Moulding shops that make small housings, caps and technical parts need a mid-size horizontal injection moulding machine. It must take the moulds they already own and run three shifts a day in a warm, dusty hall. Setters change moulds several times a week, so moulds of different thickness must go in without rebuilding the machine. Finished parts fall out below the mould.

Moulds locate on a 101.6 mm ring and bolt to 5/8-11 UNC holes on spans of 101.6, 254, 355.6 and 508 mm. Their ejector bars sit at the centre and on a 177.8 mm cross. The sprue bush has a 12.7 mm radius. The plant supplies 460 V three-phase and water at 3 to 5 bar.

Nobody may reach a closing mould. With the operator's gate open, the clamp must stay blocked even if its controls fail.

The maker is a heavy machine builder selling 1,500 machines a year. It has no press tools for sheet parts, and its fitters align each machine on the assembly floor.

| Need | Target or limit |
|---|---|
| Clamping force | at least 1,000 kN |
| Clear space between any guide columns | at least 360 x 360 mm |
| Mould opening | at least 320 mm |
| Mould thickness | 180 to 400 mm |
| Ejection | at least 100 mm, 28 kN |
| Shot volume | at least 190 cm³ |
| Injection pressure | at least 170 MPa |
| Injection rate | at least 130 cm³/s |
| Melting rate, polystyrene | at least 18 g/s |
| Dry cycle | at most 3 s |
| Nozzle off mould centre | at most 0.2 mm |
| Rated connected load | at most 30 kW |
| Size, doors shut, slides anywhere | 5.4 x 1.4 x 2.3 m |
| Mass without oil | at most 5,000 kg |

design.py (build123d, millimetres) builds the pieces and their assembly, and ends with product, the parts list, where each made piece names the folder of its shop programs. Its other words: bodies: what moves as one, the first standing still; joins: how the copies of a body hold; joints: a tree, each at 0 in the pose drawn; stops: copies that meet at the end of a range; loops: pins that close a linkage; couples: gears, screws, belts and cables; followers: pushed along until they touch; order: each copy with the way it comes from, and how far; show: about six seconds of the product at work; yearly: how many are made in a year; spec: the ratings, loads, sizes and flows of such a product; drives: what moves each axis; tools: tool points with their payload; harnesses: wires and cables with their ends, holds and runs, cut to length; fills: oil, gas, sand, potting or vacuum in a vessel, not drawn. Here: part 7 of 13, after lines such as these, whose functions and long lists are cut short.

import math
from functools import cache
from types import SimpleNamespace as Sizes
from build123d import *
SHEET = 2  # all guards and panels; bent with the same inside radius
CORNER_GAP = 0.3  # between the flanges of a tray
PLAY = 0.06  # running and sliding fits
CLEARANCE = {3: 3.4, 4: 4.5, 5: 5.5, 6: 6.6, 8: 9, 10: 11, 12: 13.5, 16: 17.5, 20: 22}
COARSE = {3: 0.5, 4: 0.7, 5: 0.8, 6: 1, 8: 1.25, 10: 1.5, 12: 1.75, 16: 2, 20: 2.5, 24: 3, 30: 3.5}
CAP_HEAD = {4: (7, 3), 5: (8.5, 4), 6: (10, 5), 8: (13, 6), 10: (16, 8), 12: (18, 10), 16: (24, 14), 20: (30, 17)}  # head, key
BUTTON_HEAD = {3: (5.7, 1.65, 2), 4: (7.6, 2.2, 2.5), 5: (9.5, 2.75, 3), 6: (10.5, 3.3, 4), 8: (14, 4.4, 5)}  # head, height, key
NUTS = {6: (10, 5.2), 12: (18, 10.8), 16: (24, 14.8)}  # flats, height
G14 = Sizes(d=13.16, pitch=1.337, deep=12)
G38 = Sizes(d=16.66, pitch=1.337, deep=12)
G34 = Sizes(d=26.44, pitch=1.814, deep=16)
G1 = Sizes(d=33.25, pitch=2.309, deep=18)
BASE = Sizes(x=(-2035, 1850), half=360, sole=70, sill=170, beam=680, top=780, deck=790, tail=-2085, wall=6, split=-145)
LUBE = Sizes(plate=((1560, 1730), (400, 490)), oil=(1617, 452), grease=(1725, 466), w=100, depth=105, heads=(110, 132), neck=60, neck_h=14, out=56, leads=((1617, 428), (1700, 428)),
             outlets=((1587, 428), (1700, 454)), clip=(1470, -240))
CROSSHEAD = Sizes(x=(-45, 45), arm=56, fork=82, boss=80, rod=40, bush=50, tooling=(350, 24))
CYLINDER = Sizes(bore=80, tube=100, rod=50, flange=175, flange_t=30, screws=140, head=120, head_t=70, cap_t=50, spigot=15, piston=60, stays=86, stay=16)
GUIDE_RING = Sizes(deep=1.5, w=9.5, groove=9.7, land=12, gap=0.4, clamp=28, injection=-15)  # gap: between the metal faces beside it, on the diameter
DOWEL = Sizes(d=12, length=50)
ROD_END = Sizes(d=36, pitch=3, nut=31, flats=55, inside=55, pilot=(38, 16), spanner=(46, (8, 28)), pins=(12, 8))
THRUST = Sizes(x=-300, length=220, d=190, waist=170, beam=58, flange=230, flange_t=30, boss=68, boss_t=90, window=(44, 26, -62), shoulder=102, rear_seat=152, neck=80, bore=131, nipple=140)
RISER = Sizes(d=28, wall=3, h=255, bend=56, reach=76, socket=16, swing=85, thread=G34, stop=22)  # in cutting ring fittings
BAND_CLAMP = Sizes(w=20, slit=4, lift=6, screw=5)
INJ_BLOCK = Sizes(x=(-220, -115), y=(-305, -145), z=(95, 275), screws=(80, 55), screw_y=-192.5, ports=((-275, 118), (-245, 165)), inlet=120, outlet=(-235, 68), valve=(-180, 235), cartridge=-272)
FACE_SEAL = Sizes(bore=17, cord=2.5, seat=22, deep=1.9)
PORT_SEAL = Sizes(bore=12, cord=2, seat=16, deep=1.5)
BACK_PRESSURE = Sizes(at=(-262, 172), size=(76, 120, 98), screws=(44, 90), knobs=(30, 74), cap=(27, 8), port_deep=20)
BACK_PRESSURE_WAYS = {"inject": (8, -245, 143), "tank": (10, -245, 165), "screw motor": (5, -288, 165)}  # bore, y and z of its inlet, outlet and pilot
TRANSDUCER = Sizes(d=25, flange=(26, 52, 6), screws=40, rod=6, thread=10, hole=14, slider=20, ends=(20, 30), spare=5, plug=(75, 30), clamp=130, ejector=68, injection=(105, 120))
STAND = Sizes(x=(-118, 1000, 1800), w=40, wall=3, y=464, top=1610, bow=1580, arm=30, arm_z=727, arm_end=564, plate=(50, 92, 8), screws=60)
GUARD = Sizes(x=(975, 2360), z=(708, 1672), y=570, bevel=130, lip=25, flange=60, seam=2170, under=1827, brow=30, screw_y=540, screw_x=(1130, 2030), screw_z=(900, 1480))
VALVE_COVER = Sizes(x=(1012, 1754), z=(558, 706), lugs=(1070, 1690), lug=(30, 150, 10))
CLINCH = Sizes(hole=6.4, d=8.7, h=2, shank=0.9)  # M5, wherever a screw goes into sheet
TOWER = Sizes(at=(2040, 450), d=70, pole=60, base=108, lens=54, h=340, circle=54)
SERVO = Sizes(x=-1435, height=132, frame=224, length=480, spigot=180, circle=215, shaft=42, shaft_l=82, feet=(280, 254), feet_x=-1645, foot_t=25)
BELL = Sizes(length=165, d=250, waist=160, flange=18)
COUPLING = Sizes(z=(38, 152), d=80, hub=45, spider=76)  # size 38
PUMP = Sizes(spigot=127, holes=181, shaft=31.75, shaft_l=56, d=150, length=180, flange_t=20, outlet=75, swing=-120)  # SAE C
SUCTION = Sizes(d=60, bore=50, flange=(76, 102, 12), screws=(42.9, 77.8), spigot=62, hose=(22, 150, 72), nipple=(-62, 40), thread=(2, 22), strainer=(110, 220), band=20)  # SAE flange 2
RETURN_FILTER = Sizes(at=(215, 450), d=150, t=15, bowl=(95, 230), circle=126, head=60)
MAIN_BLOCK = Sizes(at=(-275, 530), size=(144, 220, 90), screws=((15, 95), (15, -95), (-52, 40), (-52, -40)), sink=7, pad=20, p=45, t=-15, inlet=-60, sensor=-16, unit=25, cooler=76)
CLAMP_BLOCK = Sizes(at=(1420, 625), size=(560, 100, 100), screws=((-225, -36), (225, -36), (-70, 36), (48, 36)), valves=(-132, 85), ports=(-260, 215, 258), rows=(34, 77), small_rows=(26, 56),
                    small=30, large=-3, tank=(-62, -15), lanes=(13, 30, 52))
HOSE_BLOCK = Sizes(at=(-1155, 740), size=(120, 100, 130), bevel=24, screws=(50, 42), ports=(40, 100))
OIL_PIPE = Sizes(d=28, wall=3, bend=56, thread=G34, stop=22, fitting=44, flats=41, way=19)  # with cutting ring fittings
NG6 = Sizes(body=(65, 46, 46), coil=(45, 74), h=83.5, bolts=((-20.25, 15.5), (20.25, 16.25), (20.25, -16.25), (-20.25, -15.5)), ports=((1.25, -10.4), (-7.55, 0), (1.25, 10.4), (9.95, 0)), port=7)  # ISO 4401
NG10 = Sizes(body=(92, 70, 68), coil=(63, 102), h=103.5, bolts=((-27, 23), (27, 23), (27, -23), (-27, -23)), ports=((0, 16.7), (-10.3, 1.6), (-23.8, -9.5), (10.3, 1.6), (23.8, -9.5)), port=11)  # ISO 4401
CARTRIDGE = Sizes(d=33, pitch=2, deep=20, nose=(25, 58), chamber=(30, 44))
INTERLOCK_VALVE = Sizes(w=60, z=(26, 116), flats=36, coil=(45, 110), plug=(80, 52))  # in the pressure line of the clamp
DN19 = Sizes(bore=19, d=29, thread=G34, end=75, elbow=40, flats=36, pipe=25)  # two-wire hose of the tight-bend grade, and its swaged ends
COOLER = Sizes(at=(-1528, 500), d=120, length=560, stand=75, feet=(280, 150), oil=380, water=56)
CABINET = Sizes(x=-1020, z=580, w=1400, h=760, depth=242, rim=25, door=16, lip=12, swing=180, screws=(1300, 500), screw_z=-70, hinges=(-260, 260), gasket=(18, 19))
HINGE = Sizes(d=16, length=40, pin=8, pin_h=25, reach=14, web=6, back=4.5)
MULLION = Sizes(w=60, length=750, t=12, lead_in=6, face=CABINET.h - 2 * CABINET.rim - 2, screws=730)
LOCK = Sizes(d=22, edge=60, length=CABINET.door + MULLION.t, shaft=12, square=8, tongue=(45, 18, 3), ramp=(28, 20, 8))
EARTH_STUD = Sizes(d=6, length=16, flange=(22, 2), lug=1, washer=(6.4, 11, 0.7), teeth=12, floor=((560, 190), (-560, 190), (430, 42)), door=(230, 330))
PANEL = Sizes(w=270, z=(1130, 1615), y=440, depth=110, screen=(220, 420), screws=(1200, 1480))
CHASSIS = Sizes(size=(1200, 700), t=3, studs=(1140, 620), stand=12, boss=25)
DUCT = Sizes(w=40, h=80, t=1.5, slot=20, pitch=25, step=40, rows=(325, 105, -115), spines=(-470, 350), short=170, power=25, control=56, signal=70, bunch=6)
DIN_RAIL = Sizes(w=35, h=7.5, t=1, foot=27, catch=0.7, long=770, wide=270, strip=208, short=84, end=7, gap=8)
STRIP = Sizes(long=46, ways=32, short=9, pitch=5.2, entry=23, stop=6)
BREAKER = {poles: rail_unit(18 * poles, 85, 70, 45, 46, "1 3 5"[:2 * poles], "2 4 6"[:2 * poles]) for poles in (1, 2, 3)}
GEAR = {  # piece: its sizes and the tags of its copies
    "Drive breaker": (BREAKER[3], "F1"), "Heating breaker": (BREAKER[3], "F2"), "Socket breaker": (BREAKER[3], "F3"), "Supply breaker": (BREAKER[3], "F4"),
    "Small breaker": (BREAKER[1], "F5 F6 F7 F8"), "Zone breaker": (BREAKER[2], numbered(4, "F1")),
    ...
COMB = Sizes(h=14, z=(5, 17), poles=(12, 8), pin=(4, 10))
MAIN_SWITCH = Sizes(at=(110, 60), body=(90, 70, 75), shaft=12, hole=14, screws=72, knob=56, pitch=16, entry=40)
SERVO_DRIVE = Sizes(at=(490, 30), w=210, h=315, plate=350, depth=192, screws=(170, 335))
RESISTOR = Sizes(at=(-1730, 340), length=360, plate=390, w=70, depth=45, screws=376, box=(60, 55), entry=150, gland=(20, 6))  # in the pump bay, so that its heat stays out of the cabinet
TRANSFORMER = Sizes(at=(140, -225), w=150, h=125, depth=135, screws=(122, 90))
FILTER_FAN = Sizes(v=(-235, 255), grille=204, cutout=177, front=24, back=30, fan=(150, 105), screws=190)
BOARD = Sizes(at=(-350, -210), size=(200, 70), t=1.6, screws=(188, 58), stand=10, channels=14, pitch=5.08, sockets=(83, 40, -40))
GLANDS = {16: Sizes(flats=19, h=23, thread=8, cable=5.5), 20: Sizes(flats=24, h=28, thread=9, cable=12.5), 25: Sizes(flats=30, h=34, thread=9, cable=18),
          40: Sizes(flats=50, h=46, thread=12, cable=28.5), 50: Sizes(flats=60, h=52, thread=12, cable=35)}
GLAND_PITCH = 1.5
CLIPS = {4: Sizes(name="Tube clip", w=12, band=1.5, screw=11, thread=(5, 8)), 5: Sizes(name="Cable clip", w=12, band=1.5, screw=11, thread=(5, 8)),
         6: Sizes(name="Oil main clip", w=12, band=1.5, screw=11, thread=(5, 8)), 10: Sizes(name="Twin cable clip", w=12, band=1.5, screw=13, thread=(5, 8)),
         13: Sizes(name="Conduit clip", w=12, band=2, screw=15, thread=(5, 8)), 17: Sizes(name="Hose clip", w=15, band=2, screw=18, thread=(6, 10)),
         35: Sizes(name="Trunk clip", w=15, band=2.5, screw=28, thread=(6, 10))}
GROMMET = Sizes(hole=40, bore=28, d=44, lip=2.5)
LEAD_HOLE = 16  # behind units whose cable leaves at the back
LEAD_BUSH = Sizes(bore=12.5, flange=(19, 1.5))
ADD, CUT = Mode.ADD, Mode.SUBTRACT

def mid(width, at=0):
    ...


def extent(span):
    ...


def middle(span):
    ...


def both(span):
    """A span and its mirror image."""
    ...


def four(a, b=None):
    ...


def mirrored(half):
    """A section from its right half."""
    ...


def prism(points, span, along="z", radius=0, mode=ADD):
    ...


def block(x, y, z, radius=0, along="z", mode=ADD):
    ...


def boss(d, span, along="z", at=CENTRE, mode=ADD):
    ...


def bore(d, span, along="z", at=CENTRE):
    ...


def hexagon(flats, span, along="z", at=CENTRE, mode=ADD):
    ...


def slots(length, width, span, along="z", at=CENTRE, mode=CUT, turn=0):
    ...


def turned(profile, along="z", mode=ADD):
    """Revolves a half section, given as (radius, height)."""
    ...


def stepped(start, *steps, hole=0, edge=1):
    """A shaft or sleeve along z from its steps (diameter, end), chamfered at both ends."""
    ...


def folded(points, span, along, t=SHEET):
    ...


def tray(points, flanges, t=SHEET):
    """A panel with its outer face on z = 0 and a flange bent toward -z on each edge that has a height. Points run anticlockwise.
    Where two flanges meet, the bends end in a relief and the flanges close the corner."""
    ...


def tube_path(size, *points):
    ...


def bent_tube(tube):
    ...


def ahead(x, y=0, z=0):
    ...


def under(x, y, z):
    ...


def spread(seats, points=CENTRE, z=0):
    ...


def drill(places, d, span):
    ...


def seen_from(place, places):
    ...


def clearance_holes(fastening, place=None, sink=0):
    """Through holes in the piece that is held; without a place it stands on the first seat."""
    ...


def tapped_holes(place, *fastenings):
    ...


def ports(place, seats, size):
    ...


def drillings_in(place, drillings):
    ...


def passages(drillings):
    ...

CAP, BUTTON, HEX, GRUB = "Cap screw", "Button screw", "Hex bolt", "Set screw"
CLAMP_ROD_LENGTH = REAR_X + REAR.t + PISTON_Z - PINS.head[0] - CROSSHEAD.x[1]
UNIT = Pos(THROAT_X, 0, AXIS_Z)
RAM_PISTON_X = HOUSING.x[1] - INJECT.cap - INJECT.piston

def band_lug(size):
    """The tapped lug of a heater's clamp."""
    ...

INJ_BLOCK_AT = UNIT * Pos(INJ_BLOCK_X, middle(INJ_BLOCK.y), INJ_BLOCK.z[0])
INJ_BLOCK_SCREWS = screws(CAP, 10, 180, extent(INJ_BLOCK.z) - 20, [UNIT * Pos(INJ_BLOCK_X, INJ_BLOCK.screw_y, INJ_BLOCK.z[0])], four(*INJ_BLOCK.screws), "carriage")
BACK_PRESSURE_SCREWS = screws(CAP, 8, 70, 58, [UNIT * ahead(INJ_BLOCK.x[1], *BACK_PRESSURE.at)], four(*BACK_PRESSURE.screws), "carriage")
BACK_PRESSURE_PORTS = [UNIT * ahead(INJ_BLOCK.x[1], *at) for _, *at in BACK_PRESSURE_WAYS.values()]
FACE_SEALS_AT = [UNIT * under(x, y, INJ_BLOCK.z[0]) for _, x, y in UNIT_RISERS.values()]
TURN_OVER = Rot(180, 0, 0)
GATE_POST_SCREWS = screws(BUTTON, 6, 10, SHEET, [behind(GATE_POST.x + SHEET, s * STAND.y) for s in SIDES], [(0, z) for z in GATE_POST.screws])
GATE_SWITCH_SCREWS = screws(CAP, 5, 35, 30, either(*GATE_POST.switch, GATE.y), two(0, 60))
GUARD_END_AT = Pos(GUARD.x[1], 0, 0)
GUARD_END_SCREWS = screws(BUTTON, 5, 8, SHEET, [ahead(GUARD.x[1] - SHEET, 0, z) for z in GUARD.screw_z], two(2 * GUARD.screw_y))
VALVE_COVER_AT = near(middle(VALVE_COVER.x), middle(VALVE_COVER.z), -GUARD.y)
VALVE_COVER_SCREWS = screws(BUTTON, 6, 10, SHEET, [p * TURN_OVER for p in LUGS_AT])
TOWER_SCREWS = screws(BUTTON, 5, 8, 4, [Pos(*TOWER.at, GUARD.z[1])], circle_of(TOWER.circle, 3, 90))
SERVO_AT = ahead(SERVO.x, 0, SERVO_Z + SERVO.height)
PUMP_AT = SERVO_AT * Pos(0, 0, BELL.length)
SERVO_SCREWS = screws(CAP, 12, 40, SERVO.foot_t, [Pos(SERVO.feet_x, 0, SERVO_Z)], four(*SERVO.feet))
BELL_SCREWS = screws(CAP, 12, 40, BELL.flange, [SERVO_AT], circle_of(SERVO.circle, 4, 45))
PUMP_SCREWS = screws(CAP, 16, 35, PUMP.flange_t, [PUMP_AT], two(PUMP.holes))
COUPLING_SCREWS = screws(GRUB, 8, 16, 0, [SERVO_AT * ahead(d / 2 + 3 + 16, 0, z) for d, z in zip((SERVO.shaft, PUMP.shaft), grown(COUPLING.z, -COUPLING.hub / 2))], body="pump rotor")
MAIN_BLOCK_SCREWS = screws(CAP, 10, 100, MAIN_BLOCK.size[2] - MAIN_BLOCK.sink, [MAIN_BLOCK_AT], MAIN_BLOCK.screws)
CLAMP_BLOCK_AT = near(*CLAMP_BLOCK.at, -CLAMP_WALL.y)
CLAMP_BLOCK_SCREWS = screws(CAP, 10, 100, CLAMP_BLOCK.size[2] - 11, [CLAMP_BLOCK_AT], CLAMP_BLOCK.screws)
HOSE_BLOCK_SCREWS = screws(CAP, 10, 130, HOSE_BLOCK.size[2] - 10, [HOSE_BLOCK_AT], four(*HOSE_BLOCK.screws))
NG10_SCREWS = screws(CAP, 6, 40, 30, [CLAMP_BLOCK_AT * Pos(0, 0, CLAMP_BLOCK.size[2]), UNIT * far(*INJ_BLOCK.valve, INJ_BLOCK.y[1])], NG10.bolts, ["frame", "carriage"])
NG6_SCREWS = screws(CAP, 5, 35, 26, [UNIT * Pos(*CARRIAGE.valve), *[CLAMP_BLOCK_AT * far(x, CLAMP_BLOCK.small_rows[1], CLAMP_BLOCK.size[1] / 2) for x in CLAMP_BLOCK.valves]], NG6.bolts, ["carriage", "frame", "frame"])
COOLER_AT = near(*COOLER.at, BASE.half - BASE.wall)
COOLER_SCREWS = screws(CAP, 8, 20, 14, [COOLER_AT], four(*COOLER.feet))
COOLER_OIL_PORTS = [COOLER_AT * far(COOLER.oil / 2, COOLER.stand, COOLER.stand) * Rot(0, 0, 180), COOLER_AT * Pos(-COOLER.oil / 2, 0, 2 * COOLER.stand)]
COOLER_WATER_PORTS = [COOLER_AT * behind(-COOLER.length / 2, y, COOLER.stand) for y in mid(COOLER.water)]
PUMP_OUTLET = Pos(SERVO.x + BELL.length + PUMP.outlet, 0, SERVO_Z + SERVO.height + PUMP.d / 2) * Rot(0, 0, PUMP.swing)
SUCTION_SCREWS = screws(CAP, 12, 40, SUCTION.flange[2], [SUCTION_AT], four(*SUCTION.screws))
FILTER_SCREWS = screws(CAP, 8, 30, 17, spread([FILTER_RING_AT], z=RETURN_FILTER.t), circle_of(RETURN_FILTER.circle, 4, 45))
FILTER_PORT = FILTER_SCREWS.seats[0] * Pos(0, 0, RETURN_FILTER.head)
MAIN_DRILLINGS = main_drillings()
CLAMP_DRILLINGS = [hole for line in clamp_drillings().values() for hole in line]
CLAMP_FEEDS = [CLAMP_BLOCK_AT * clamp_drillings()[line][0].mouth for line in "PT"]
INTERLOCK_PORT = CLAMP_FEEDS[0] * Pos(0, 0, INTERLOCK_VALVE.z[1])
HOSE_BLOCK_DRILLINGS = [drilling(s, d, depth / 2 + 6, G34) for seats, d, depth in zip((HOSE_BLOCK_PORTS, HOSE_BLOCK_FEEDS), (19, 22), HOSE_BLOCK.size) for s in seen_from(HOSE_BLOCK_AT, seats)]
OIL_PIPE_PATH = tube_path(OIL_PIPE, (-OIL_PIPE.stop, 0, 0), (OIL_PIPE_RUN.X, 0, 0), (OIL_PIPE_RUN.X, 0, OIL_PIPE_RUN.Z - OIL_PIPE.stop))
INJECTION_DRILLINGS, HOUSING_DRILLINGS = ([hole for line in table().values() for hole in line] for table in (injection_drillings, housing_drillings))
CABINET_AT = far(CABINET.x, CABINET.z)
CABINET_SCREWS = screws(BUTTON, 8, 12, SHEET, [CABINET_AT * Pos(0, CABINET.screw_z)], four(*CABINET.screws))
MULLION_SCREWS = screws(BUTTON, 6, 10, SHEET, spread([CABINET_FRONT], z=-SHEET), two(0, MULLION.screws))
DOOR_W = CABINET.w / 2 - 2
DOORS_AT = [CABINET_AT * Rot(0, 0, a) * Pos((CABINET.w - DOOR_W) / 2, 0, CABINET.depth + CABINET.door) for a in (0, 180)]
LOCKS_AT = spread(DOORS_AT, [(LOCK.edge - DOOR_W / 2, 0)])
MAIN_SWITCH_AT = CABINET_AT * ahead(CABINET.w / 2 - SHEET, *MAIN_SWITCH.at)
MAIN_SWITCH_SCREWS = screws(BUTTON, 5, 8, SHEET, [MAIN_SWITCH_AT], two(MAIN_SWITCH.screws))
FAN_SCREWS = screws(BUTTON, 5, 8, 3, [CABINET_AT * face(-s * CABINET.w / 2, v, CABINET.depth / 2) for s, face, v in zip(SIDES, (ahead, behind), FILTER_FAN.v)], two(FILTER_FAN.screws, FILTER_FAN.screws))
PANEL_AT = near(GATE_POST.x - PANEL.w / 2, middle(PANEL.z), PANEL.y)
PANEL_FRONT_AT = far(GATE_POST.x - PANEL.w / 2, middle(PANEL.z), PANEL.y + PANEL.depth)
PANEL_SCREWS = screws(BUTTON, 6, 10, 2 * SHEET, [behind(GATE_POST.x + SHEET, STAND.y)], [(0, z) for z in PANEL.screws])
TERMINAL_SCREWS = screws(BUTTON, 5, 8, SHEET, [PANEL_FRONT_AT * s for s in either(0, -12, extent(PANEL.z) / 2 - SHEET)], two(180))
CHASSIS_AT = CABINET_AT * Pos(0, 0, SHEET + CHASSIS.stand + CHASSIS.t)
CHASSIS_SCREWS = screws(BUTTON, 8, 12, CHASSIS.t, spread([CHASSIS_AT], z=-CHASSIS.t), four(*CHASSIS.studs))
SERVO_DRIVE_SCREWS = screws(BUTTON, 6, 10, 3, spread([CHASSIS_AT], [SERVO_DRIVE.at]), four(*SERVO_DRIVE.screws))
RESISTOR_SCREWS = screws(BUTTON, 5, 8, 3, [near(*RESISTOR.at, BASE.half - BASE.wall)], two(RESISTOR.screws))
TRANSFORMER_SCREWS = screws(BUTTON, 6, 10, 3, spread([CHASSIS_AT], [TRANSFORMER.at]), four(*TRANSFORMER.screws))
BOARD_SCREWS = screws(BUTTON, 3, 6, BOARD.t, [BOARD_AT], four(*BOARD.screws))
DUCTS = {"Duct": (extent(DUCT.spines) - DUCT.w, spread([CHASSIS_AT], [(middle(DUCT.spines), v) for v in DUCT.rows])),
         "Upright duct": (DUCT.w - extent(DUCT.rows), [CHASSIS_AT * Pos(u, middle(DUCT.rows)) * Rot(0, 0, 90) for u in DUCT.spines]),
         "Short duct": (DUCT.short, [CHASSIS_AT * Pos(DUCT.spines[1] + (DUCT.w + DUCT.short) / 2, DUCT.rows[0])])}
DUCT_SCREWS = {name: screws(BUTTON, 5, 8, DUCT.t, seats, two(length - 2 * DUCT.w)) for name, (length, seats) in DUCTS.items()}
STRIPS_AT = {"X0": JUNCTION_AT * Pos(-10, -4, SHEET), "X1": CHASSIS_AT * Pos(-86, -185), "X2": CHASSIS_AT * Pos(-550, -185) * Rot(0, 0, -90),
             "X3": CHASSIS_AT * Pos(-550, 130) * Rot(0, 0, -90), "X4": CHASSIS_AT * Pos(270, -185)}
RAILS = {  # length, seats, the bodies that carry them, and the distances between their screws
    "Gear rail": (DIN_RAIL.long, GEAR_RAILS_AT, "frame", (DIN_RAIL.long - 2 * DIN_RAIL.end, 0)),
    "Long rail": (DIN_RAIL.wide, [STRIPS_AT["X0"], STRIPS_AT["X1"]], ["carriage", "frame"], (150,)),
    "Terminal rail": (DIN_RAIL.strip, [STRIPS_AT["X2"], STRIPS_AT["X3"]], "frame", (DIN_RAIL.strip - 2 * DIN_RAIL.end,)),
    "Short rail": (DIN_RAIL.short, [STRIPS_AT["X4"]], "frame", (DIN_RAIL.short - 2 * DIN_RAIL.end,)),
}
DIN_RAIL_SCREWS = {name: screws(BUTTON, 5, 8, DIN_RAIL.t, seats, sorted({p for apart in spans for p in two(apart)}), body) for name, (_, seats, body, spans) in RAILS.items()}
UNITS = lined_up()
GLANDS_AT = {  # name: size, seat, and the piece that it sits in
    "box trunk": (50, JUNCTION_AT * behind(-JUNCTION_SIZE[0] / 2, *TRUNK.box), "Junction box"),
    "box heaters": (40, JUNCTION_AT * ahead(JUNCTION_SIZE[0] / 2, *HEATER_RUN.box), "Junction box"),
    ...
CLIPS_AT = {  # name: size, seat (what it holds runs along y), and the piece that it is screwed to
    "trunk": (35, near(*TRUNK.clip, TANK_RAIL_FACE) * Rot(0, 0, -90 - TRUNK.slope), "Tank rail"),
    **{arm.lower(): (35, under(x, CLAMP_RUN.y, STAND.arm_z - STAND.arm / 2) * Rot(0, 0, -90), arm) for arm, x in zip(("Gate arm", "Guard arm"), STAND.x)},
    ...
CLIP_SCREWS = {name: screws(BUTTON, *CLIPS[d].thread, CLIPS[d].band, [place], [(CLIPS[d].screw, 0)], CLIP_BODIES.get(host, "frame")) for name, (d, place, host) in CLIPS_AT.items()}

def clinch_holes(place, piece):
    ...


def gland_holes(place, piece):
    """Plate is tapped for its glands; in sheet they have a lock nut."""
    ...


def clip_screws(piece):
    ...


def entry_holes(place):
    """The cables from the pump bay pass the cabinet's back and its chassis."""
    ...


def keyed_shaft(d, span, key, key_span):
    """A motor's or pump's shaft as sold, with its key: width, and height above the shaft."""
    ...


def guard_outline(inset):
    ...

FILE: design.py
def make_guard_end():
    with BuildPart() as end:
        path = [(GUARD.under, GUARD.z[0]), *guard_outline(0)[1:5], (GUARD.seam + 1, GUARD.z[1])]
        folded([(x - GUARD.x[1], z) for x, z in path], mid(2 * (GUARD.y - SHEET)), "y")
        block((GUARD.under - GUARD.x[1], BASE.x[1] + SHEET - GUARD.x[1]), mid(2 * (BASE.half + SHEET)), (GUARD.z[0], GUARD.z[0] + SHEET), mode=CUT)  # round the end of the base
        clearance_holes(GUARD_END_SCREWS, GUARD_END_AT)
    return end.part


def make_valve_cover():
    with BuildPart() as cover:
        depth = GUARD.y - BASE.half - STAND.plate[2] - 1
        tray(four(extent(VALVE_COVER.x), extent(VALVE_COVER.z)), [0, depth, depth, depth])
        clearance_holes(VALVE_COVER_SCREWS, VALVE_COVER_AT)
    return cover.part


def make_light_tower():
    with BuildPart() as tower:
        stepped(0, (TOWER.d, 4), (25, TOWER.pole), (TOWER.d, TOWER.base), (30, TOWER.base + 3 * TOWER.lens), (TOWER.d, TOWER.h))
        clearance_holes(TOWER_SCREWS)
    return tower.part


def make_tower_lens():
    with BuildPart() as lens:
        stepped(0, (TOWER.d, TOWER.lens), hole=30)
    return lens.part


# ---------------------------------------------------------------- hydraulic power
def make_servo_motor():
    with BuildPart() as motor:
        s = SERVO
        prism(four(s.frame), (-20, 0), radius=20)
        prism(four(s.frame - 24), (-60, -20), radius=40)
        prism(four(s.frame), (60 - s.length, -60), radius=16)
        boss(s.frame - 24, (-s.length, 60 - s.length))  # fan
        boss(s.spigot - PLAY, (0, 4))
        block(mid(150), (s.frame / 2, s.frame / 2 + 70), (-250, -90), 8, "y")  # terminal box
        for x in mid(s.feet[0], s.feet_x - s.x):
            block(mid(s.feet[1] + 36), (-s.height, s.foot_t - s.height), mid(50, x))
            block(mid(s.frame - 40), (-s.height, 0), mid(50, x))
        bore(s.shaft + PLAY, (-60, 4))
        clearance_holes(SERVO_SCREWS, SERVO_AT)
        tapped_holes(SERVO_AT, BELL_SCREWS)
    return motor.part


def make_servo_motor_shaft():
    return keyed_shaft(SERVO.shaft, (-60, SERVO.shaft_l), (12, 3), (30, SERVO.shaft_l - 3))


def make_bell_housing():
    with BuildPart() as bell:
        stepped(0, (BELL.d, BELL.flange), (BELL.waist + 30, BELL.flange + 6), (BELL.waist, BELL.length), hole=PUMP.spigot + 0.05)
        prism([(-140, 0, 22), (0, -105, 78), (140, 0, 22), (0, 105, 78)], (BELL.length - BELL.flange, BELL.length))
        bore(PUMP.spigot + 0.05, (0, BELL.length))
        bore(SERVO.spigot, (0, 5))
        slots(90, 10, (0, BELL.d), "x", [(0, middle(COUPLING.z))], turn=90)  # a key reaches the coupling, a finger does not
        clearance_holes(BELL_SCREWS)
        tapped_holes(SERVO_AT, PUMP_SCREWS)
    return bell.part


def make_pump_coupling():
    with BuildPart() as coupling:
        c, (start, end) = COUPLING, COUPLING.z
        stepped(start, (c.d, start + c.hub), (c.spider, end - c.hub), (c.d, end))
        for d, key, span in ((SERVO.shaft, 12, (start, SERVO.shaft_l)), (PUMP.shaft, 8, (BELL.length - PUMP.shaft_l, end))):
            bore(d, span)
            block((0, d / 2 + 3.3), mid(key), span, mode=CUT)
        drill(seen_from(SERVO_AT, COUPLING_SCREWS.places), COUPLING_SCREWS.d, (-COUPLING_SCREWS.length, 8))
    return coupling.part


def make_gear_pump():
    with BuildPart() as pump:
        prism([(-140, 0, 22), (0, -98, 72), (140, 0, 22), (0, 98, 72)], (0, PUMP.flange_t))
        boss(PUMP.spigot, (-10, 0))
        prism(four(PUMP.d), (PUMP.flange_t, PUMP.length - 30), radius=35)
        stepped(PUMP.length - 34, (PUMP.d - 6, PUMP.length), edge=3)
        bore(PUMP.shaft + PLAY, (-10, 60))
        bore(SUCTION.bore, (PUMP.length - 40, PUMP.length))
        ports(PUMP_AT, [PUMP_OUTLET], G1)
        clearance_holes(PUMP_SCREWS)
        tapped_holes(PUMP_AT, SUCTION_SCREWS)
    return pump.part


def make_gear_pump_shaft():
    return keyed_shaft(PUMP.shaft, (-PUMP.shaft_l, 60), (8, 3), (3 - PUMP.shaft_l, -16))


def make_suction_flange():
    with BuildPart() as flange:
        prism(four(*SUCTION.flange[:2]), (0, SUCTION.flange[2]), radius=14)
        stepped(0, (SUCTION.d, SUCTION.spigot))
        bore(SUCTION.bore, (0, SUCTION.spigot))
        clearance_holes(SUCTION_SCREWS)
    return flange.part


def make_suction_hose():
    with BuildPart() as sleeve:
        boss(SUCTION.hose[2], SUCTION.hose[:2])
        bore(SUCTION.d - 0.1, SUCTION.hose[:2])
    return sleeve.part


def make_suction_clamp():
    with BuildPart() as band:
        d = SUCTION.hose[2]
        boss(d + 2, mid(SUCTION.band))
        boss(12, mid(44), "x", [(d / 2 + 6, 0)])
        bore(d, mid(SUCTION.band))
    return band.part


def make_suction_strainer():
    with BuildPart() as strainer:
        d, length = SUCTION.strainer
        hexagon(80, (-SUCTION.thread[1] + 4, 0))
        stepped(0, (d, 12), (d - 6, length - 12), (d, length))
        bore(SUCTION.d, (-SUCTION.thread[1], 0))
        bore(d - 16, (4, length - 4))
        bore(SUCTION.bore, (0, 4))
    return strainer.part


def make_return_filter():
    with BuildPart() as unit:
        f = RETURN_FILTER
        stepped(-f.bowl[1], (f.bowl[0], 0), (f.d, FILTER_SCREWS.grip), (f.bowl[0] + 10, f.head), edge=3)
        ports(FILTER_SCREWS.seats[0], [FILTER_PORT], G1)
        clearance_holes(FILTER_SCREWS)
    return unit.part


def make_oil_pipe():
    with BuildPart() as pipe:
        bent_tube(OIL_PIPE_PATH)
    return pipe.part


def make_pipe_fitting(pipe=OIL_PIPE):
    with BuildPart() as fitting:
        stepped(-pipe.thread.deep, (pipe.thread.d, 0), (pipe.flats - 5, pipe.fitting))
        for span in ((0, pipe.stop / 2 + 1), (pipe.stop - 4, pipe.fitting)):
            hexagon(pipe.flats, span)
        bore(pipe.d, (pipe.stop, pipe.fitting))
        bore(pipe.way, (-pipe.thread.deep, pipe.stop))
    return fitting.part


def make_pressure_sensor():
    with BuildPart() as sensor:
        stepped(-G14.deep, (G14.d, 0), (20, 45), (12, 58))
        hexagon(22, (0, 10))
    return sensor.part


def manifold_block(size):
    prism(four(*size[:2]), (0, size[2]))


def make_main_manifold():
    with BuildPart() as manifold:
        manifold_block(MAIN_BLOCK.size)
        passages(MAIN_DRILLINGS.values())
        clearance_holes(MAIN_BLOCK_SCREWS, sink=MAIN_BLOCK.sink)
    return manifold.part


def make_clamp_manifold():
    with BuildPart() as manifold:
        manifold_block(CLAMP_BLOCK.size)
        passages(CLAMP_DRILLINGS)
        tapped_holes(CLAMP_BLOCK_AT, NG6_SCREWS, NG10_SCREWS)
        clearance_holes(CLAMP_BLOCK_SCREWS, sink=11)
    return manifold.part


def make_injection_manifold():
    with BuildPart() as manifold:
        manifold_block([extent(span) for span in (INJ_BLOCK.x, INJ_BLOCK.y, INJ_BLOCK.z)])
        passages(drillings_in(INJ_BLOCK_AT, INJECTION_DRILLINGS))
        drill(seen_from(INJ_BLOCK_AT, FACE_SEALS_AT), FACE_SEAL.seat, (-FACE_SEAL.deep, 0))
        clearance_holes(INJ_BLOCK_SCREWS, INJ_BLOCK_AT, sink=20)
        tapped_holes(INJ_BLOCK_AT, BACK_PRESSURE_SCREWS, NG10_SCREWS)
    return manifold.part


def make_face_seal(size=FACE_SEAL):
    with BuildPart() as ring:
        Torus((size.bore + size.cord) / 2, size.cord / 2)
    return ring.part


def make_hose_block():
    with BuildPart() as manifold:
        manifold_block(HOSE_BLOCK.size)
        chamfer(manifold.edges().filter_by(Axis.Z), HOSE_BLOCK.bevel)
        passages(HOSE_BLOCK_DRILLINGS)
        clearance_holes(HOSE_BLOCK_SCREWS, sink=10)
    return manifold.part


def directional_valve(size, fastening):
    (length, width, height), (coil, coil_length) = size.body, size.coil
    with BuildPart() as valve:
        prism(four(length, width), (0, height), radius=3)
        boss(coil - 1, mid(length + 2 * coil_length - 30), "x", [(0, height / 2 + 1)])
        boss(0.6 * coil, mid(length + 2 * coil_length), "x", [(0, height / 2 + 1)])
        for x in both((length / 2 + 1, length / 2 + 28)):
            block(x, mid(28), (height / 2, size.h), 3)  # coil plugs
        bore(size.port, (0, 8), at=size.ports)
        clearance_holes(fastening, sink=height)
    return valve.part


def make_large_valve():
    return directional_valve(NG10, NG10_SCREWS)


def make_small_valve():
    return directional_valve(NG6, NG6_SCREWS)


def make_cartridge_valve():
    with BuildPart() as valve:
        stepped(-CARTRIDGE.deep, (CARTRIDGE.d, 0), (24, 20), (44, 34), edge=2)
        hexagon(41, (0, 12))
        stepped(2 - CARTRIDGE.nose[1], (CARTRIDGE.nose[0], 0))
    return valve.part


def make_interlock_valve():  # its spring shuts the clamp's oil off while a gate is open, whatever the directional valves do
    with BuildPart() as valve:
        v, axis = INTERLOCK_VALVE, middle(INTERLOCK_VALVE.z)
        stepped(-G34.deep, (G34.d, axis))
        hexagon(v.flats, (0, v.z[0] - 4))  # swivel nut
        prism(four(v.w), v.z, radius=4)
        boss(v.coil[0], (0, v.coil[1]), "x", [(0, axis)])
        block(mid(28, v.plug[0]), (0, v.plug[1]), mid(28, axis), 3, "y")
        ports(CLAMP_FEEDS[0], [INTERLOCK_PORT], G34)
    return valve.part

def make_back_pressure_valve():
    with BuildPart() as valve:
        (w, h, t), knobs = BACK_PRESSURE.size, [(0, z) for z in BACK_PRESSURE.knobs]
        block(mid(w), mid(h), (0, t), 8)
        boss(14, (h / 2, h / 2 + 16), "y", knobs)
        boss(30, (h / 2 + 16, h / 2 + 36), "y", knobs)
        hexagon(BACK_PRESSURE.cap[0], (t, t + BACK_PRESSURE.cap[1]))  # the seat valve's cartridge
        for port, (d, *_) in zip(seen_from(BACK_PRESSURE_SCREWS.seats[0], BACK_PRESSURE_PORTS), BACK_PRESSURE_WAYS.values()):
            drill([port], d, (0, BACK_PRESSURE.port_deep))
            drill([port], PORT_SEAL.seat, (0, PORT_SEAL.deep))
        clearance_holes(BACK_PRESSURE_SCREWS, sink=t)
    return valve.part


def make_hose_end(size):
    with BuildPart() as end:
        stepped(-size.thread.deep, (size.thread.d, 0), (size.pipe, 0.4 * size.end), (size.flats, size.end))
        hexagon(size.flats, (0, 0.3 * size.end))
    return end.part


def make_hose_elbow(size):
    with BuildPart() as elbow:
        nut, sleeve, axis = 0.35 * size.elbow, (0.4 * size.end, size.end), [(0, size.elbow)]
        stepped(-size.thread.deep, (size.thread.d, 4))
        hexagon(size.flats, (0, nut))
        bent_tube(tube_path(Sizes(d=size.pipe, wall=0, bend=size.pipe - 2), (0, 0, nut), (0, 0, size.elbow), (sleeve[0], 0, size.elbow)))
        boss(size.flats, sleeve, "x", axis)
    return elbow.part


def make_hose_union():
    with BuildPart() as union:
        stepped(0, (DN19.pipe, 0.4 * DN19.end), (DN19.flats, DN19.end))
        hexagon(41, (0, RISER.socket + 6))
        bore(RISER.d, (0, RISER.socket))
    return union.part


def make_oil_cooler():
    with BuildPart() as cooler:
        c, axis = COOLER, [(0, COOLER.stand)]
        boss(c.d, mid(c.length), "x", axis)
        for x in both((c.length / 2 - 55, c.length / 2 - 30)):
            boss(c.d + 24, x, "x", axis)
        for x in mid(c.feet[0]):
            block(mid(36, x), mid(c.feet[1] + 24), (0, COOLER_SCREWS.grip))
            block(mid(36, x), mid(60), (0, c.stand))
        with Locations(*seen_from(COOLER_AT, spread(COOLER_OIL_PORTS, z=-15))):
            Cylinder(25, 30)
        ports(COOLER_AT, COOLER_OIL_PORTS, G1)
        ports(COOLER_AT, COOLER_WATER_PORTS, G38)
        clearance_holes(COOLER_SCREWS)
    return cooler.part


# ---------------------------------------------------------------- cabinet and operator panel
def make_cabinet():
    with BuildPart() as cabinet:
        c, place = CABINET, CABINET_AT * TURN_OVER
        folded(mirrored([(c.h / 2 - c.rim, -c.depth), (c.h / 2, -c.depth), (c.h / 2, 0)]), mid(c.w), "x")
        for fastening in (CABINET_SCREWS, MULLION_SCREWS):
            clearance_holes(fastening, place)
        for f in (COOLER_SCREWS, *clip_screws("Far wall")):  # room for their tips
            drill(seen_from(place, f.places), CLEARANCE[f.d], (-f.length - SHEET, -f.length))
        entry_holes(place)
        gland_holes(place, "Cabinet")
    return cabinet.part


def cabinet_side(s, name):
    c, place, half = CABINET, CABINET_AT * TURN_OVER, CABINET.w / 2
    block((s * (half - SHEET), s * half), mid(c.h - 2 * SHEET), (3 * SHEET - c.depth, -SHEET), SHEET, "x")
    folded([(s * half, 10 - c.depth), (s * half, -c.depth), (s * (half - c.rim), -c.depth)][::-s], mid(c.h - 2 * c.rim - 2 * CORNER_GAP), "y")
    clinch_holes(place, name)
    with Locations(*seen_from(place, FAN_SCREWS.seats)):
        Box(FILTER_FAN.cutout, FILTER_FAN.cutout, 2 * SHEET, mode=CUT)
    gland_holes(place, name)


def make_left_cabinet_side():
    with BuildPart() as side:
        cabinet_side(1, "Left cabinet side")
        clearance_holes(MAIN_SWITCH_SCREWS, CABINET_AT * TURN_OVER)
        drill(seen_from(CABINET_AT * TURN_OVER, [MAIN_SWITCH_AT]), MAIN_SWITCH.hole, (0, SHEET))
    return side.part


def make_right_cabinet_side():
    with BuildPart() as side:
        cabinet_side(-1, "Right cabinet side")
    return side.part


def make_mullion():
    with BuildPart() as bar:
        prism(four(MULLION.w, MULLION.length), (SHEET - MULLION.t, 0))
        chamfer(bar.faces().sort_by(Axis.Z)[0].edges().filter_by(Axis.Y), MULLION.lead_in)  # for the locks' tongues
        prism(four(MULLION.w, MULLION.face), (0, SHEET))  # flush with the cabinet's rim, for the gaskets
        bore(MULLION_SCREWS.d, (-MULLION.t, 0), at=MULLION_SCREWS.holes)
    return bar.part


def make_cabinet_door():
    with BuildPart() as door:
        tray(four(DOOR_W, CABINET.h), [CABINET.lip] * 4)
        drill(seen_from(DOORS_AT[0], LOCKS_AT[:1]), LOCK.d + 0.4, (-SHEET, 0))
    return door.part


def make_door_gasket():
    with BuildPart() as gasket:
        w, h = CABINET.gasket
        for inset, mode in ((2 * SHEET, ADD), (2 * SHEET + w, CUT)):
            prism(four(DOOR_W - 2 * inset, CABINET.h - 2 * inset), (-SHEET - h, -SHEET), mode=mode)
    return gasket.part


def hinge_lug(span):
    r, w = HINGE.reach, HINGE.web
    prism([(0, w), (w, 0), (r, r - w), (r, r), (r - w, r)], span)


def make_hinge_pin_half():
    with BuildPart() as half:
        stepped(-HINGE.length, (HINGE.d, 0), (HINGE.pin, HINGE.pin_h))
        hinge_lug((2 - HINGE.length, -1))
    return half.part


def make_hinge_eye_half():
    with BuildPart() as half:
        stepped(0, (HINGE.d, HINGE.length))
        hinge_lug((1, HINGE.length - 2))
        bore(HINGE.pin + 0.1, (0, HINGE.pin_h + 2))
    return half.part


def make_door_lock():
    with BuildPart() as lock:
        stepped(-LOCK.length, (LOCK.d, 0), (28, 5), hole=LOCK.shaft + 0.1)
    return lock.part


def make_lock_nut():
    return hex_nut(LOCK.d, 27, 5)


def make_lock_spindle():
    with BuildPart() as spindle:
        stepped(-LOCK.length - 0.1, (LOCK.shaft, 5.1), (LOCK.shaft + 4, 8), edge=0.2)
        prism(four(LOCK.square), (-LOCK.length - 0.1 - LOCK.tongue[2], 0))
        block(mid(3), mid(LOCK.d), (6, 8), mode=CUT)
    return spindle.part


def make_lock_tongue():
    with BuildPart() as tongue:
        reach, w, t = LOCK.tongue
        span = (-LOCK.length - 0.1 - t, -LOCK.length - 0.1)
        length, run, rise = LOCK.ramp
        prism([(-reach, -w / 2, 5), (w / 2, -w / 2, 5), (w / 2, w / 2, 5), (-reach, w / 2)], span)
        prism([*[(w / 2, z) for z in span], *[(w / 2 + run, z - rise) for z in span[::-1]]], (-reach, length - reach), "x")  # draws the door onto its gasket
        boss(2 * reach, (span[0] - rise, span[1]), mode=Mode.INTERSECT)
        prism(four(LOCK.square), span, mode=CUT)
    return tongue.part


def make_earth_stud():
    with BuildPart() as pin:
        stepped(0, EARTH_STUD.flange, (EARTH_STUD.d, EARTH_STUD.length), edge=0.4)
    return pin.part


def make_toothed_washer():
    with BuildPart() as washer:
        hole, d, t = EARTH_STUD.washer
        boss(d, (0, t))
        bore(hole, (0, t))
        with PolarLocations(d / 2, EARTH_STUD.teeth):
            Box(2, t, 4 * t, mode=CUT)
    return washer.part


def make_chassis_boss():
    with BuildPart() as spacer:
        stepped(0, (CHASSIS.boss, CHASSIS.stand), hole=CHASSIS_SCREWS.d, edge=0.5)
    return spacer.part


def make_chassis_plate():
    with BuildPart() as plate:
        prism(four(*CHASSIS.size), (-CHASSIS.t, 0), radius=5)
        clearance_holes(CHASSIS_SCREWS, CHASSIS_AT)
        entry_holes(CHASSIS_AT)
        tapped_holes(CHASSIS_AT, SERVO_DRIVE_SCREWS, TRANSFORMER_SCREWS, *DIN_RAIL_SCREWS.values(), *DUCT_SCREWS.values())
        drill(spread([Pos(*BOARD.at)], BOARD_SCREWS.holes), BOARD_SCREWS.d, (-CHASSIS.t, 0))
    return plate.part


def make_panel_box():
    with BuildPart() as box:
        tray(four(PANEL.w, extent(PANEL.z)), [PANEL.depth] * 4)
        clearance_holes(PANEL_SCREWS, PANEL_AT)
        drill(seen_from(PANEL_AT, GATE_POST_SCREWS.places), 13, (0, SHEET))
        clearance_holes(TERMINAL_SCREWS, PANEL_AT)
        gland_holes(PANEL_AT, "Panel box")
    return box.part


def make_operator_terminal():
    with BuildPart() as terminal:
        prism(four(PANEL.w - 2 * SHEET - 1, extent(PANEL.z) - 2 * SHEET), (-45, 0), radius=4)
        prism(four(PANEL.w - 1, extent(PANEL.z)), (0, 8), radius=8)
        block(mid(PANEL.screen[0]), (30, PANEL.screen[1] / 2), (6, 8), 3, mode=CUT)
        with Locations((0, -100, 8.5)):
            with GridLocations(36, 36, 6, 6):
                Box(26, 26, 1)
        tapped_holes(PANEL_FRONT_AT, TERMINAL_SCREWS)
    return terminal.part


# ---------------------------------------------------------------- switchgear
def make_main_switch():
    with BuildPart() as switch:
        s = MAIN_SWITCH
        prism(four(*s.body[:2]), (-s.body[2], 0), radius=4)
        bore(s.shaft + 0.1, (-30, 0))
        bore(8, (-s.body[2], 8 - s.body[2]), at=[(x, (k - 1.5) * s.pitch) for x in mid(s.body[0] - 20) for k in range(4)])
        tapped_holes(MAIN_SWITCH_AT, MAIN_SWITCH_SCREWS)
    return switch.part


def make_main_switch_knob():
    with BuildPart() as knob:
        s = MAIN_SWITCH
        stepped(-29.9, (s.shaft, SHEET + 0.5), (s.knob, 14))
        block(mid(s.knob + 8), mid(14), (14, 36), 6)
        bore(8, mid(14), "y", [(s.knob / 3, 26)])  # for a padlock
    return knob.part


def make_outlet_filter():
    with BuildPart() as grille:
        f = FILTER_FAN
        prism(four(f.grille), (0, f.front), radius=5)
        prism(four(f.cutout - 1), (-f.back, 0))
        prism(four(f.cutout - 7), (-f.back, f.front - 4), mode=CUT)
        slots(f.cutout - 12, 8, (0, f.front), at=[(14 * k, 0) for k in range(-5, 6)], turn=90)
        clearance_holes(FAN_SCREWS)
        bore(11, (FAN_SCREWS.grip, f.front), at=FAN_SCREWS.holes)
    return grille.part


def make_filter_fan():
    with BuildPart() as fan:
        f, (d, depth) = FILTER_FAN, FILTER_FAN.fan
        add(make_outlet_filter())
        prism(four(f.cutout - 1), (-depth, -f.back), radius=20)
        bore(d, (-depth, -f.back))
        boss(60, (-depth, 50 - depth))
        block(mid(d + 4), mid(10), (-depth, 5 - depth))
    return fan.part


def make_servo_drive():
    with BuildPart() as drive:
        s = SERVO_DRIVE
        prism(four(s.w, s.plate), (0, SERVO_DRIVE_SCREWS.grip), radius=4)
        prism(four(s.w, s.h), (0, s.depth), radius=6)
        block(mid(70), (40, 130), (s.depth, s.depth + 5), 4)  # keypad
        clearance_holes(SERVO_DRIVE_SCREWS)
    return drive.part


def make_braking_resistor():
    with BuildPart() as resistor:
        r = RESISTOR
        prism(four(r.plate, r.w), (0, RESISTOR_SCREWS.grip), radius=4)
        prism(four(r.length, r.w), (0, r.depth))
        block((r.length / 2 - r.box[0], r.length / 2), mid(r.w), (0, r.box[1]))  # terminal box
        boss(r.gland[0], (-r.gland[1], 0), at=[(r.entry, 0)])
        clearance_holes(RESISTOR_SCREWS)
    return resistor.part


def make_transformer():
    with BuildPart() as transformer:
        t = TRANSFORMER
        prism(four(t.w, t.h - 15), (0, TRANSFORMER_SCREWS.grip), radius=4)
        prism(four(t.w, t.h / 2), (0, t.depth))  # core
        block(mid(100), mid(t.h), (12, t.depth - 25), 6)  # coil and terminals
        clearance_holes(TRANSFORMER_SCREWS)
    return transformer.part


def make_din_rail(name):
    with BuildPart() as rail:
        r = DIN_RAIL
        half = [(r.foot / 2, 0), (r.foot / 2, r.h - r.t), (r.w / 2, r.h - r.t), (r.w / 2, r.h), (r.foot / 2 - r.t, r.h), (r.foot / 2 - r.t, r.t)]
        prism(mirrored(half), mid(RAILS[name][0]), "x")
        clearance_holes(DIN_RAIL_SCREWS[name])
    return rail.part


def mouth_x(size, row, pin):
    """Terminals count from the right."""
    pins = size.mouths[row]
    pitch = STRIP.pitch if len(pins) > 6 else size.w / len(pins)
    return ((len(pins) - 1) / 2 - pins.index(pin)) * pitch


def make_rail_unit(size):
    with BuildPart() as unit:
        r, lip = DIN_RAIL, DIN_RAIL.w / 2
        foot = [(lip, r.h), (lip, r.h - r.t), (lip - r.catch, r.h - r.t), (lip + r.catch, 3)]
        prism(mirrored([*foot, (size.h / 2, 3), (size.h / 2, size.shoulder), (size.nose / 2, size.shoulder), (size.nose / 2, size.depth)]), mid(size.w), "x")
        heads = [(mouth_x(size, row, pin), (-1) ** row * (size.nose / 2 - 5 if row > 1 else (size.h + size.nose) / 4)) for row, pins in enumerate(size.mouths) for pin in pins]
        bore(3.2, (size.shoulder - 4, size.depth), at=heads)
    return unit.part


def make_breaker(poles):
    with BuildPart() as breaker:
        size = BREAKER[poles]
        add(make_rail_unit(size))
        block(mid(size.w - 6), (2, 10), (size.depth, size.depth + 8), 2, "x")  # lever
        bore(COMB.pin[0], (size.h / 2 - COMB.pin[1], size.h / 2), "y", [(mouth_x(size, 0, pin), middle(COMB.z)) for pin in size.mouths[0]])
    return breaker.part


def make_comb_bar(poles):
    with BuildPart() as comb:
        block((-poles * BREAKER[1].w, 0), (0, COMB.h), COMB.z)
        boss(COMB.pin[0], (-COMB.pin[1], 0), "y", [(-(k + 0.5) * BREAKER[1].w, middle(COMB.z)) for k in range(poles)])
    return comb.part


def make_duct(name):
    with BuildPart() as duct:
        d, (length, (place, *_)) = DUCT, DUCTS[name]
        origin = seen_from(place, [CHASSIS_AT])[0].position.X
        prism(mirrored([(d.w / 2, 0), (d.w / 2, d.h), (d.w / 2 - d.t, d.h), (d.w / 2 - d.t, d.t)]), mid(length), "x")
        with Locations(*[(x, 0, d.h / 2 + 10) for k in range(-40, 40) if abs(x := origin + k * d.pitch) < (length - d.pitch) / 2]):
            Box(d.slot, d.w, d.h, mode=CUT)
        for v in d.rows * (name == "Upright duct"):  # fingers broken out where the ducts meet
            block(mid(d.w, v - middle(d.rows)), mid(d.w), (d.t, d.h), mode=CUT)
        clearance_holes(DUCT_SCREWS[name])
    return duct.part


def make_duct_lid(name):
    with BuildPart() as lid:
        d = DUCT
        prism(mirrored([(d.w / 2, d.h), (d.w / 2, d.h - 5), (d.w / 2 + d.t, d.h - 5), (d.w / 2 + d.t, d.h + d.t)]), mid(DUCTS[name][0] - 4), "x")
        for v in d.rows * (name == "Upright duct"):
            block(mid(d.w + 2 * d.t, v - middle(d.rows)), mid(2 * d.w), (0, d.h), mode=CUT)
    return lid.part


def make_valve_board():
    with BuildPart() as board:
        prism(four(*BOARD.size), (0, BOARD.t))
        bore(BOARD_SCREWS.d + 0.2, (0, BOARD.t), at=BOARD_SCREWS.holes)
    return board.part


def make_board_standoff():
    with BuildPart() as standoff:
        hexagon(5.5, (-BOARD.stand, 0))
        boss(BOARD_SCREWS.d, (-BOARD.stand - 6, -BOARD.stand))
        bore(BOARD_SCREWS.d, (-6, 0))
    return standoff.part


# ---------------------------------------------------------------- what holds the wiring
def make_gland(d):
    with BuildPart() as gland:
        g = GLANDS[d]
        stepped(-g.thread, (d, g.h / 3), (g.flats - 1, g.h))
        hexagon(g.flats, (0, g.h / 4))
        bore(g.cable, (-g.thread, g.h))
    return gland.part


def make_gland_nut(d):
    return hex_nut(d, GLANDS[d].flats + 2, GLANDS[d].thread - SHEET - 1)


def make_clip(d):
    with BuildPart() as clip:
        c = CLIPS[d]
        loop = [(0, d / 2 + c.band)]
        boss(d + 2 * c.band, mid(c.w), "y", loop)
        block((0, c.screw + c.w / 2), mid(c.w), (0, c.band))
        bore(d, mid(c.w), "y", loop)
        bore(0.44 * c.w, (0, c.band), at=[(c.screw, 0)])
    return clip.part


def make_grommet():
    with BuildPart() as grommet:
        g = GROMMET
        stepped(-BASE.wall - g.lip, (g.d, -BASE.wall), (g.hole, 0), (g.d, g.lip), hole=g.bore)
    return grommet.part


def make_lead_bush():
    with BuildPart() as sleeve:
        stepped(-BASE.wall, (LEAD_HOLE + 0.4, 0), LEAD_BUSH.flange, hole=LEAD_BUSH.bore, edge=0.5)
    return sleeve.part


# ---------------------------------------------------------------- screws and nuts
def make_screw(kind, d, length):
    with BuildPart() as screw:
        boss(d, (-length, 0))
        if kind == CAP:
            head, key = CAP_HEAD[d]
            boss(head, (0, d))
            hexagon(key, (0.45 * d, d), mode=CUT)
        elif kind == BUTTON:
            head, height, key = BUTTON_HEAD[d]
            turned([(0, 0), (head / 2, 0), (head / 2, height, 0.8 * height), (0, height)])
            hexagon(key, (0.4 * height, height), mode=CUT)
        elif kind == HEX:
            hexagon(1.6 * d, (0, 0.64 * d))
        else:
            hexagon(d / 2, (-0.4 * d, 0), mode=CUT)
    return screw.part


def hex_nut(d, flats, height):
    with BuildPart() as nut:
        hexagon(flats, (0, height))
        bore(d, (0, height))
    return nut.part


def make_clinch_nut():
    with BuildPart() as nut:
        boss(CLINCH.d, (0, CLINCH.h))
        boss(CLINCH.hole, (-CLINCH.shank, 0))
        bore(GATE_SWITCH_SCREWS.d, (-CLINCH.shank, CLINCH.h))
    return nut.part


def make_nut(d):
    return hex_nut(d, *NUTS[d])


def make_dowel():
    with BuildPart() as pin:
        stepped(0, (DOWEL.d, DOWEL.length))
    return pin.part


def make_rod_nut():
    return hex_nut(ROD_END.d, ROD_END.flats, ROD_END.nut)


# ---------------------------------------------------------------- the pieces, their places and the bodies that carry them
DARK, WHITE, BLUE, GREY = "#33363d paint", "#e9e7d8 paint", "#1f3aa6 paint", "#3f4248 paint"
BLACKENED, GROUND, ZINC, CHROME, BRIGHT = "blackened steel", "ground steel", "zinc steel", "chrome", "stainless steel"
MILD, S355, DC01, C45, ALLOY = "mild steel S235", "structural steel S355", "steel DC01", "steel C45", "alloy steel 42CrMo4"
DUCTILE, IRON, BRONZE, NITRIDING, H13 = "ductile iron", "cast iron GJL-300", "bronze CuSn12", "nitriding steel 41CrAlMo7", "tool steel H13"
STAINLESS, ALUMINIUM, SHAFTING = "stainless steel 304", "aluminium 6061-T6", "hardened shaft steel"


def entry(places, body, **words):
    places = places if isinstance(places, list) else [places]
    bodies = [body] if isinstance(body, str) else body
    return Sizes(places=places, bodies=[bodies[k * len(bodies) // len(places)] for k in range(len(places))], words=words)


def made(material, finish, places, body="frame", **words):
    """Several bodies share the copies evenly, in order."""
    return entry(places, body, material=material, finish=finish, **words)


def bought(name, finish, grams, places, body="frame", material="steel", **words):
    return entry(places, body, bought=name, finish=finish, grams=grams, material=material, **words)


def male(d, pitch, z0, z1, at=(0, 0)):
    return {"male": True, "d": d, "pitch": pitch, "from": [*at, z0], "to": [*at, z1]}


def female(d, pitch, z0, z1, at=(0, 0)):
    return {**male(d, pitch, z0, z1, at), "male": False}


def point(place, x=0, y=0, z=0):
    return [round(v, 3) for v in (place * Pos(x, y, z)).position]


def way(place, x=0, y=0, z=1):
    return [round(v, 6) + 0 for v in (place * Pos(x, y, z)).position - place.position]


def tapped(seats, d, pitch, deep):
    return [{"male": False, "d": d, "pitch": pitch, "from": point(s), "to": point(s, z=-deep)} for s in seats]


def lifted(places, z):
    return spread(places, z=z)


def tank_neck(k, is_male):
    return [{"male": is_male, "d": LUBE.neck, "pitch": 2, "from": [0, -LUBE.heads[k], LUBE.out], "to": [0, LUBE.neck_h - LUBE.heads[k], LUBE.out]}]


def heater(name, grams, size):
    lug = tapped([band_lug(size)], BAND_CLAMP.screw, COARSE[BAND_CLAMP.screw], (BAND_CLAMP.w - BAND_CLAMP.slit) / 2)
    return bought(name, BRIGHT, grams, [UNIT * ahead(x) for x in size.x], "carriage", threads=lug)


def glands(d):
    """The glands of one size, and lock nuts for those that sit in sheet."""
    g, rows = GLANDS[d], [row for row in GLANDS_AT.values() if row[0] == d]
    name, bodies = f"cable gland M{d} x 1.5 for {g.cable} mm, nylon, IP68", ["carriage" if host in ("Junction box", "Barrel cover") else "frame" for *_, host in rows]
    nuts = [where * under(0, 0, -SHEET) for _, where, host in rows if "wall" not in host]
    pieces = {f"Gland M{d}": bought(name, "black plastic", round(g.flats**2 * g.h / 1500), [where for _, where, _ in rows], bodies, "PA6", threads=[male(d, GLAND_PITCH, -g.thread, 0)])}
    if nuts:
        pieces[f"Gland nut M{d}"] = bought(name, "black plastic", round(d**2 / 250), nuts, bodies[:len(nuts)], "PA6", threads=[female(d, GLAND_PITCH, 0, g.thread - SHEET - 1)])
    return pieces


def clips(d):
    c, lot = CLIPS[d], [CLIP_SCREWS[name] for name, row in CLIPS_AT.items() if row[0] == d]
    return bought(f"steel loop clamp {d}, one screw M{c.thread[0]}", ZINC, round((3 * d + c.screw) * c.w * c.band / 160), [f.seats[0] for f in lot], [f.bodies[0] for f in lot])


def on_rail(name, sold_as, grams, finish="#d8d8d4 plastic"):
    return {name: bought(sold_as, finish, grams, [UNITS[tag].place for tag in GEAR[name][1].split()], material="PA6")}


def terminal_row(ways, body, *tags):
    return bought(f"{ways} rail terminals 2.5 mm2 24 A with end stops and bridges", "light grey plastic", 9 * ways + 8, [STRIPS_AT[tag] for tag in tags], body, "PA6")


def duct(name):
    length, places = DUCTS[name]
    return {piece: bought(f"slotted wiring duct 40 x 80 with lid, {length} long", "#8b9097 plastic", round(weight * length), places, material="PVC") for piece, weight in ((name, 0.35), (f"{name} lid", 0.12))}


def hose_fittings(kind, size, grams, *lots):
    """Each lot is a body and the ports on it."""
    t = size.thread
    name = f"swaged hose {kind} DN{size.bore}, {'G1' if t is G1 else 'G3/4' if t is G34 else 'G3/8'}"
    return bought(name, ZINC, grams, [p for _, seats in lots for p in seats], [body for body, seats in lots for _ in seats], threads=stud(t))


def oil_ports(place, seats, size=G38):
    return tapped(seen_from(place, seats), size.d, size.pitch, size.deep + 2)


def transducer(t):
    name = f"linear potentiometer 5 kOhm, flange mounted, stroke {t.stroke + 2 * TRANSDUCER.spare}"
    thread = male(TRANSDUCER.rod, COARSE[TRANSDUCER.rod], -t.reach - TRANSDUCER.thread, -t.reach)
    return {"": bought(name, "aluminium", 100 + t.stroke // 2, t.at, t.on, "aluminium"), " rod": bought(name, BRIGHT, round(20 + (t.reach + t.stroke) / 4), t.at, t.follows, threads=[thread])}


def guide_strip(d, places, body):
    return bought(f"PTFE-bronze guide strip {GUIDE_RING.w} x {GUIDE_RING.deep}, cut for {d}", "#7a5a3c plastic", round(0.14 * d), places, body, "PTFE", flexible=True)


def wear_rings(d, pistons, length, body):
    return guide_strip(d, [place * Pos(0, 0, z) for place in pistons for z in (GUIDE_RING.land, length - GUIDE_RING.land)], body)


def stud(size):
    return [male(size.d, size.pitch, -size.deep, 0)]


RAIL_SET = "profile rail and carriage 30, flanged, 800 long, 38.7 kN"
HEIGHT_MOTOR = "hydraulic orbit motor 160 cm3, SAE A flange, keyed shaft 25, 450 N m at 210 bar"
EJECTOR_CYLINDER = "hydraulic cylinder 55/32 x 120, front flange, 210 bar"
CARRIAGE_CYLINDER = "hydraulic cylinder 50/28 x 350, rear flange with an O-ring port, rod eye 20, 210 bar"
SCREW_MOTOR = "hydraulic radial piston motor 400 cm3, 210 bar, 900 N m at 160 bar, 275 rpm, splined shaft 8 x 32 x 38, with internal case drain"
SERVO_MOTOR = "AC servo motor 200 frame, 15 kW, 460 V, 2200 rpm, 80 N m at base speed and 170 N m peak, with resolver, PTC thermal protector and fan"
GEAR_PUMP = "internal gear pump 50 cm3, SAE C, 250 bar"
STOP_BUTTON = "emergency stop button 22 mm, 40 mm head, twist release, 2 NC, pre-wired, with yellow disc"
LIGHT_TOWER = "light tower 70 mm, 3 segments, short tube, LED 24 V 3 W"
BALL_VALVE = "mini ball valve G3/8 with hose tail 13"
OIL_LUBRICATOR = "oil lubrication pump 1.5 L, 24 V 20 W, 15 bar"
GREASE_PUMP = "grease pump 0.7 L cartridge, 24 V 28 W, 80 bar"
FRICTION_HINGE = "constant torque hinge 180 x 80, 11 N m"
CABINET_HINGE = "weld-on lift-off hinge 16 x 80"
CABINET_LOCK = "quarter-turn cabinet lock 22 with tongue 45"
ISOLATOR = "main switch and circuit breaker 3-pole 50 A 460 V, lockable, with earth terminal"
ROD_THREADS = {"clamp": (CLAMP_ROD_LENGTH, extent(CROSSHEAD.x)), "injection": (RAM_PISTON_X - THRUST.x, THRUST.boss_t)}
ROD_THREADS = {k: [male(ROD_END.d, ROD_END.pitch, -s - ROD_END.nut - 3, 4 - s), male(ROD_END.d, ROD_END.pitch, n + ROD_END.pilot[1], n + ROD_END.inside)] for k, (n, s) in ROD_THREADS.items()}
PISTON_THREAD = [female(ROD_END.d, ROD_END.pitch, ROD_END.pilot[1] + 1, CYLINDER.piston)]
LEFT_HAND = {"hand": "left"}
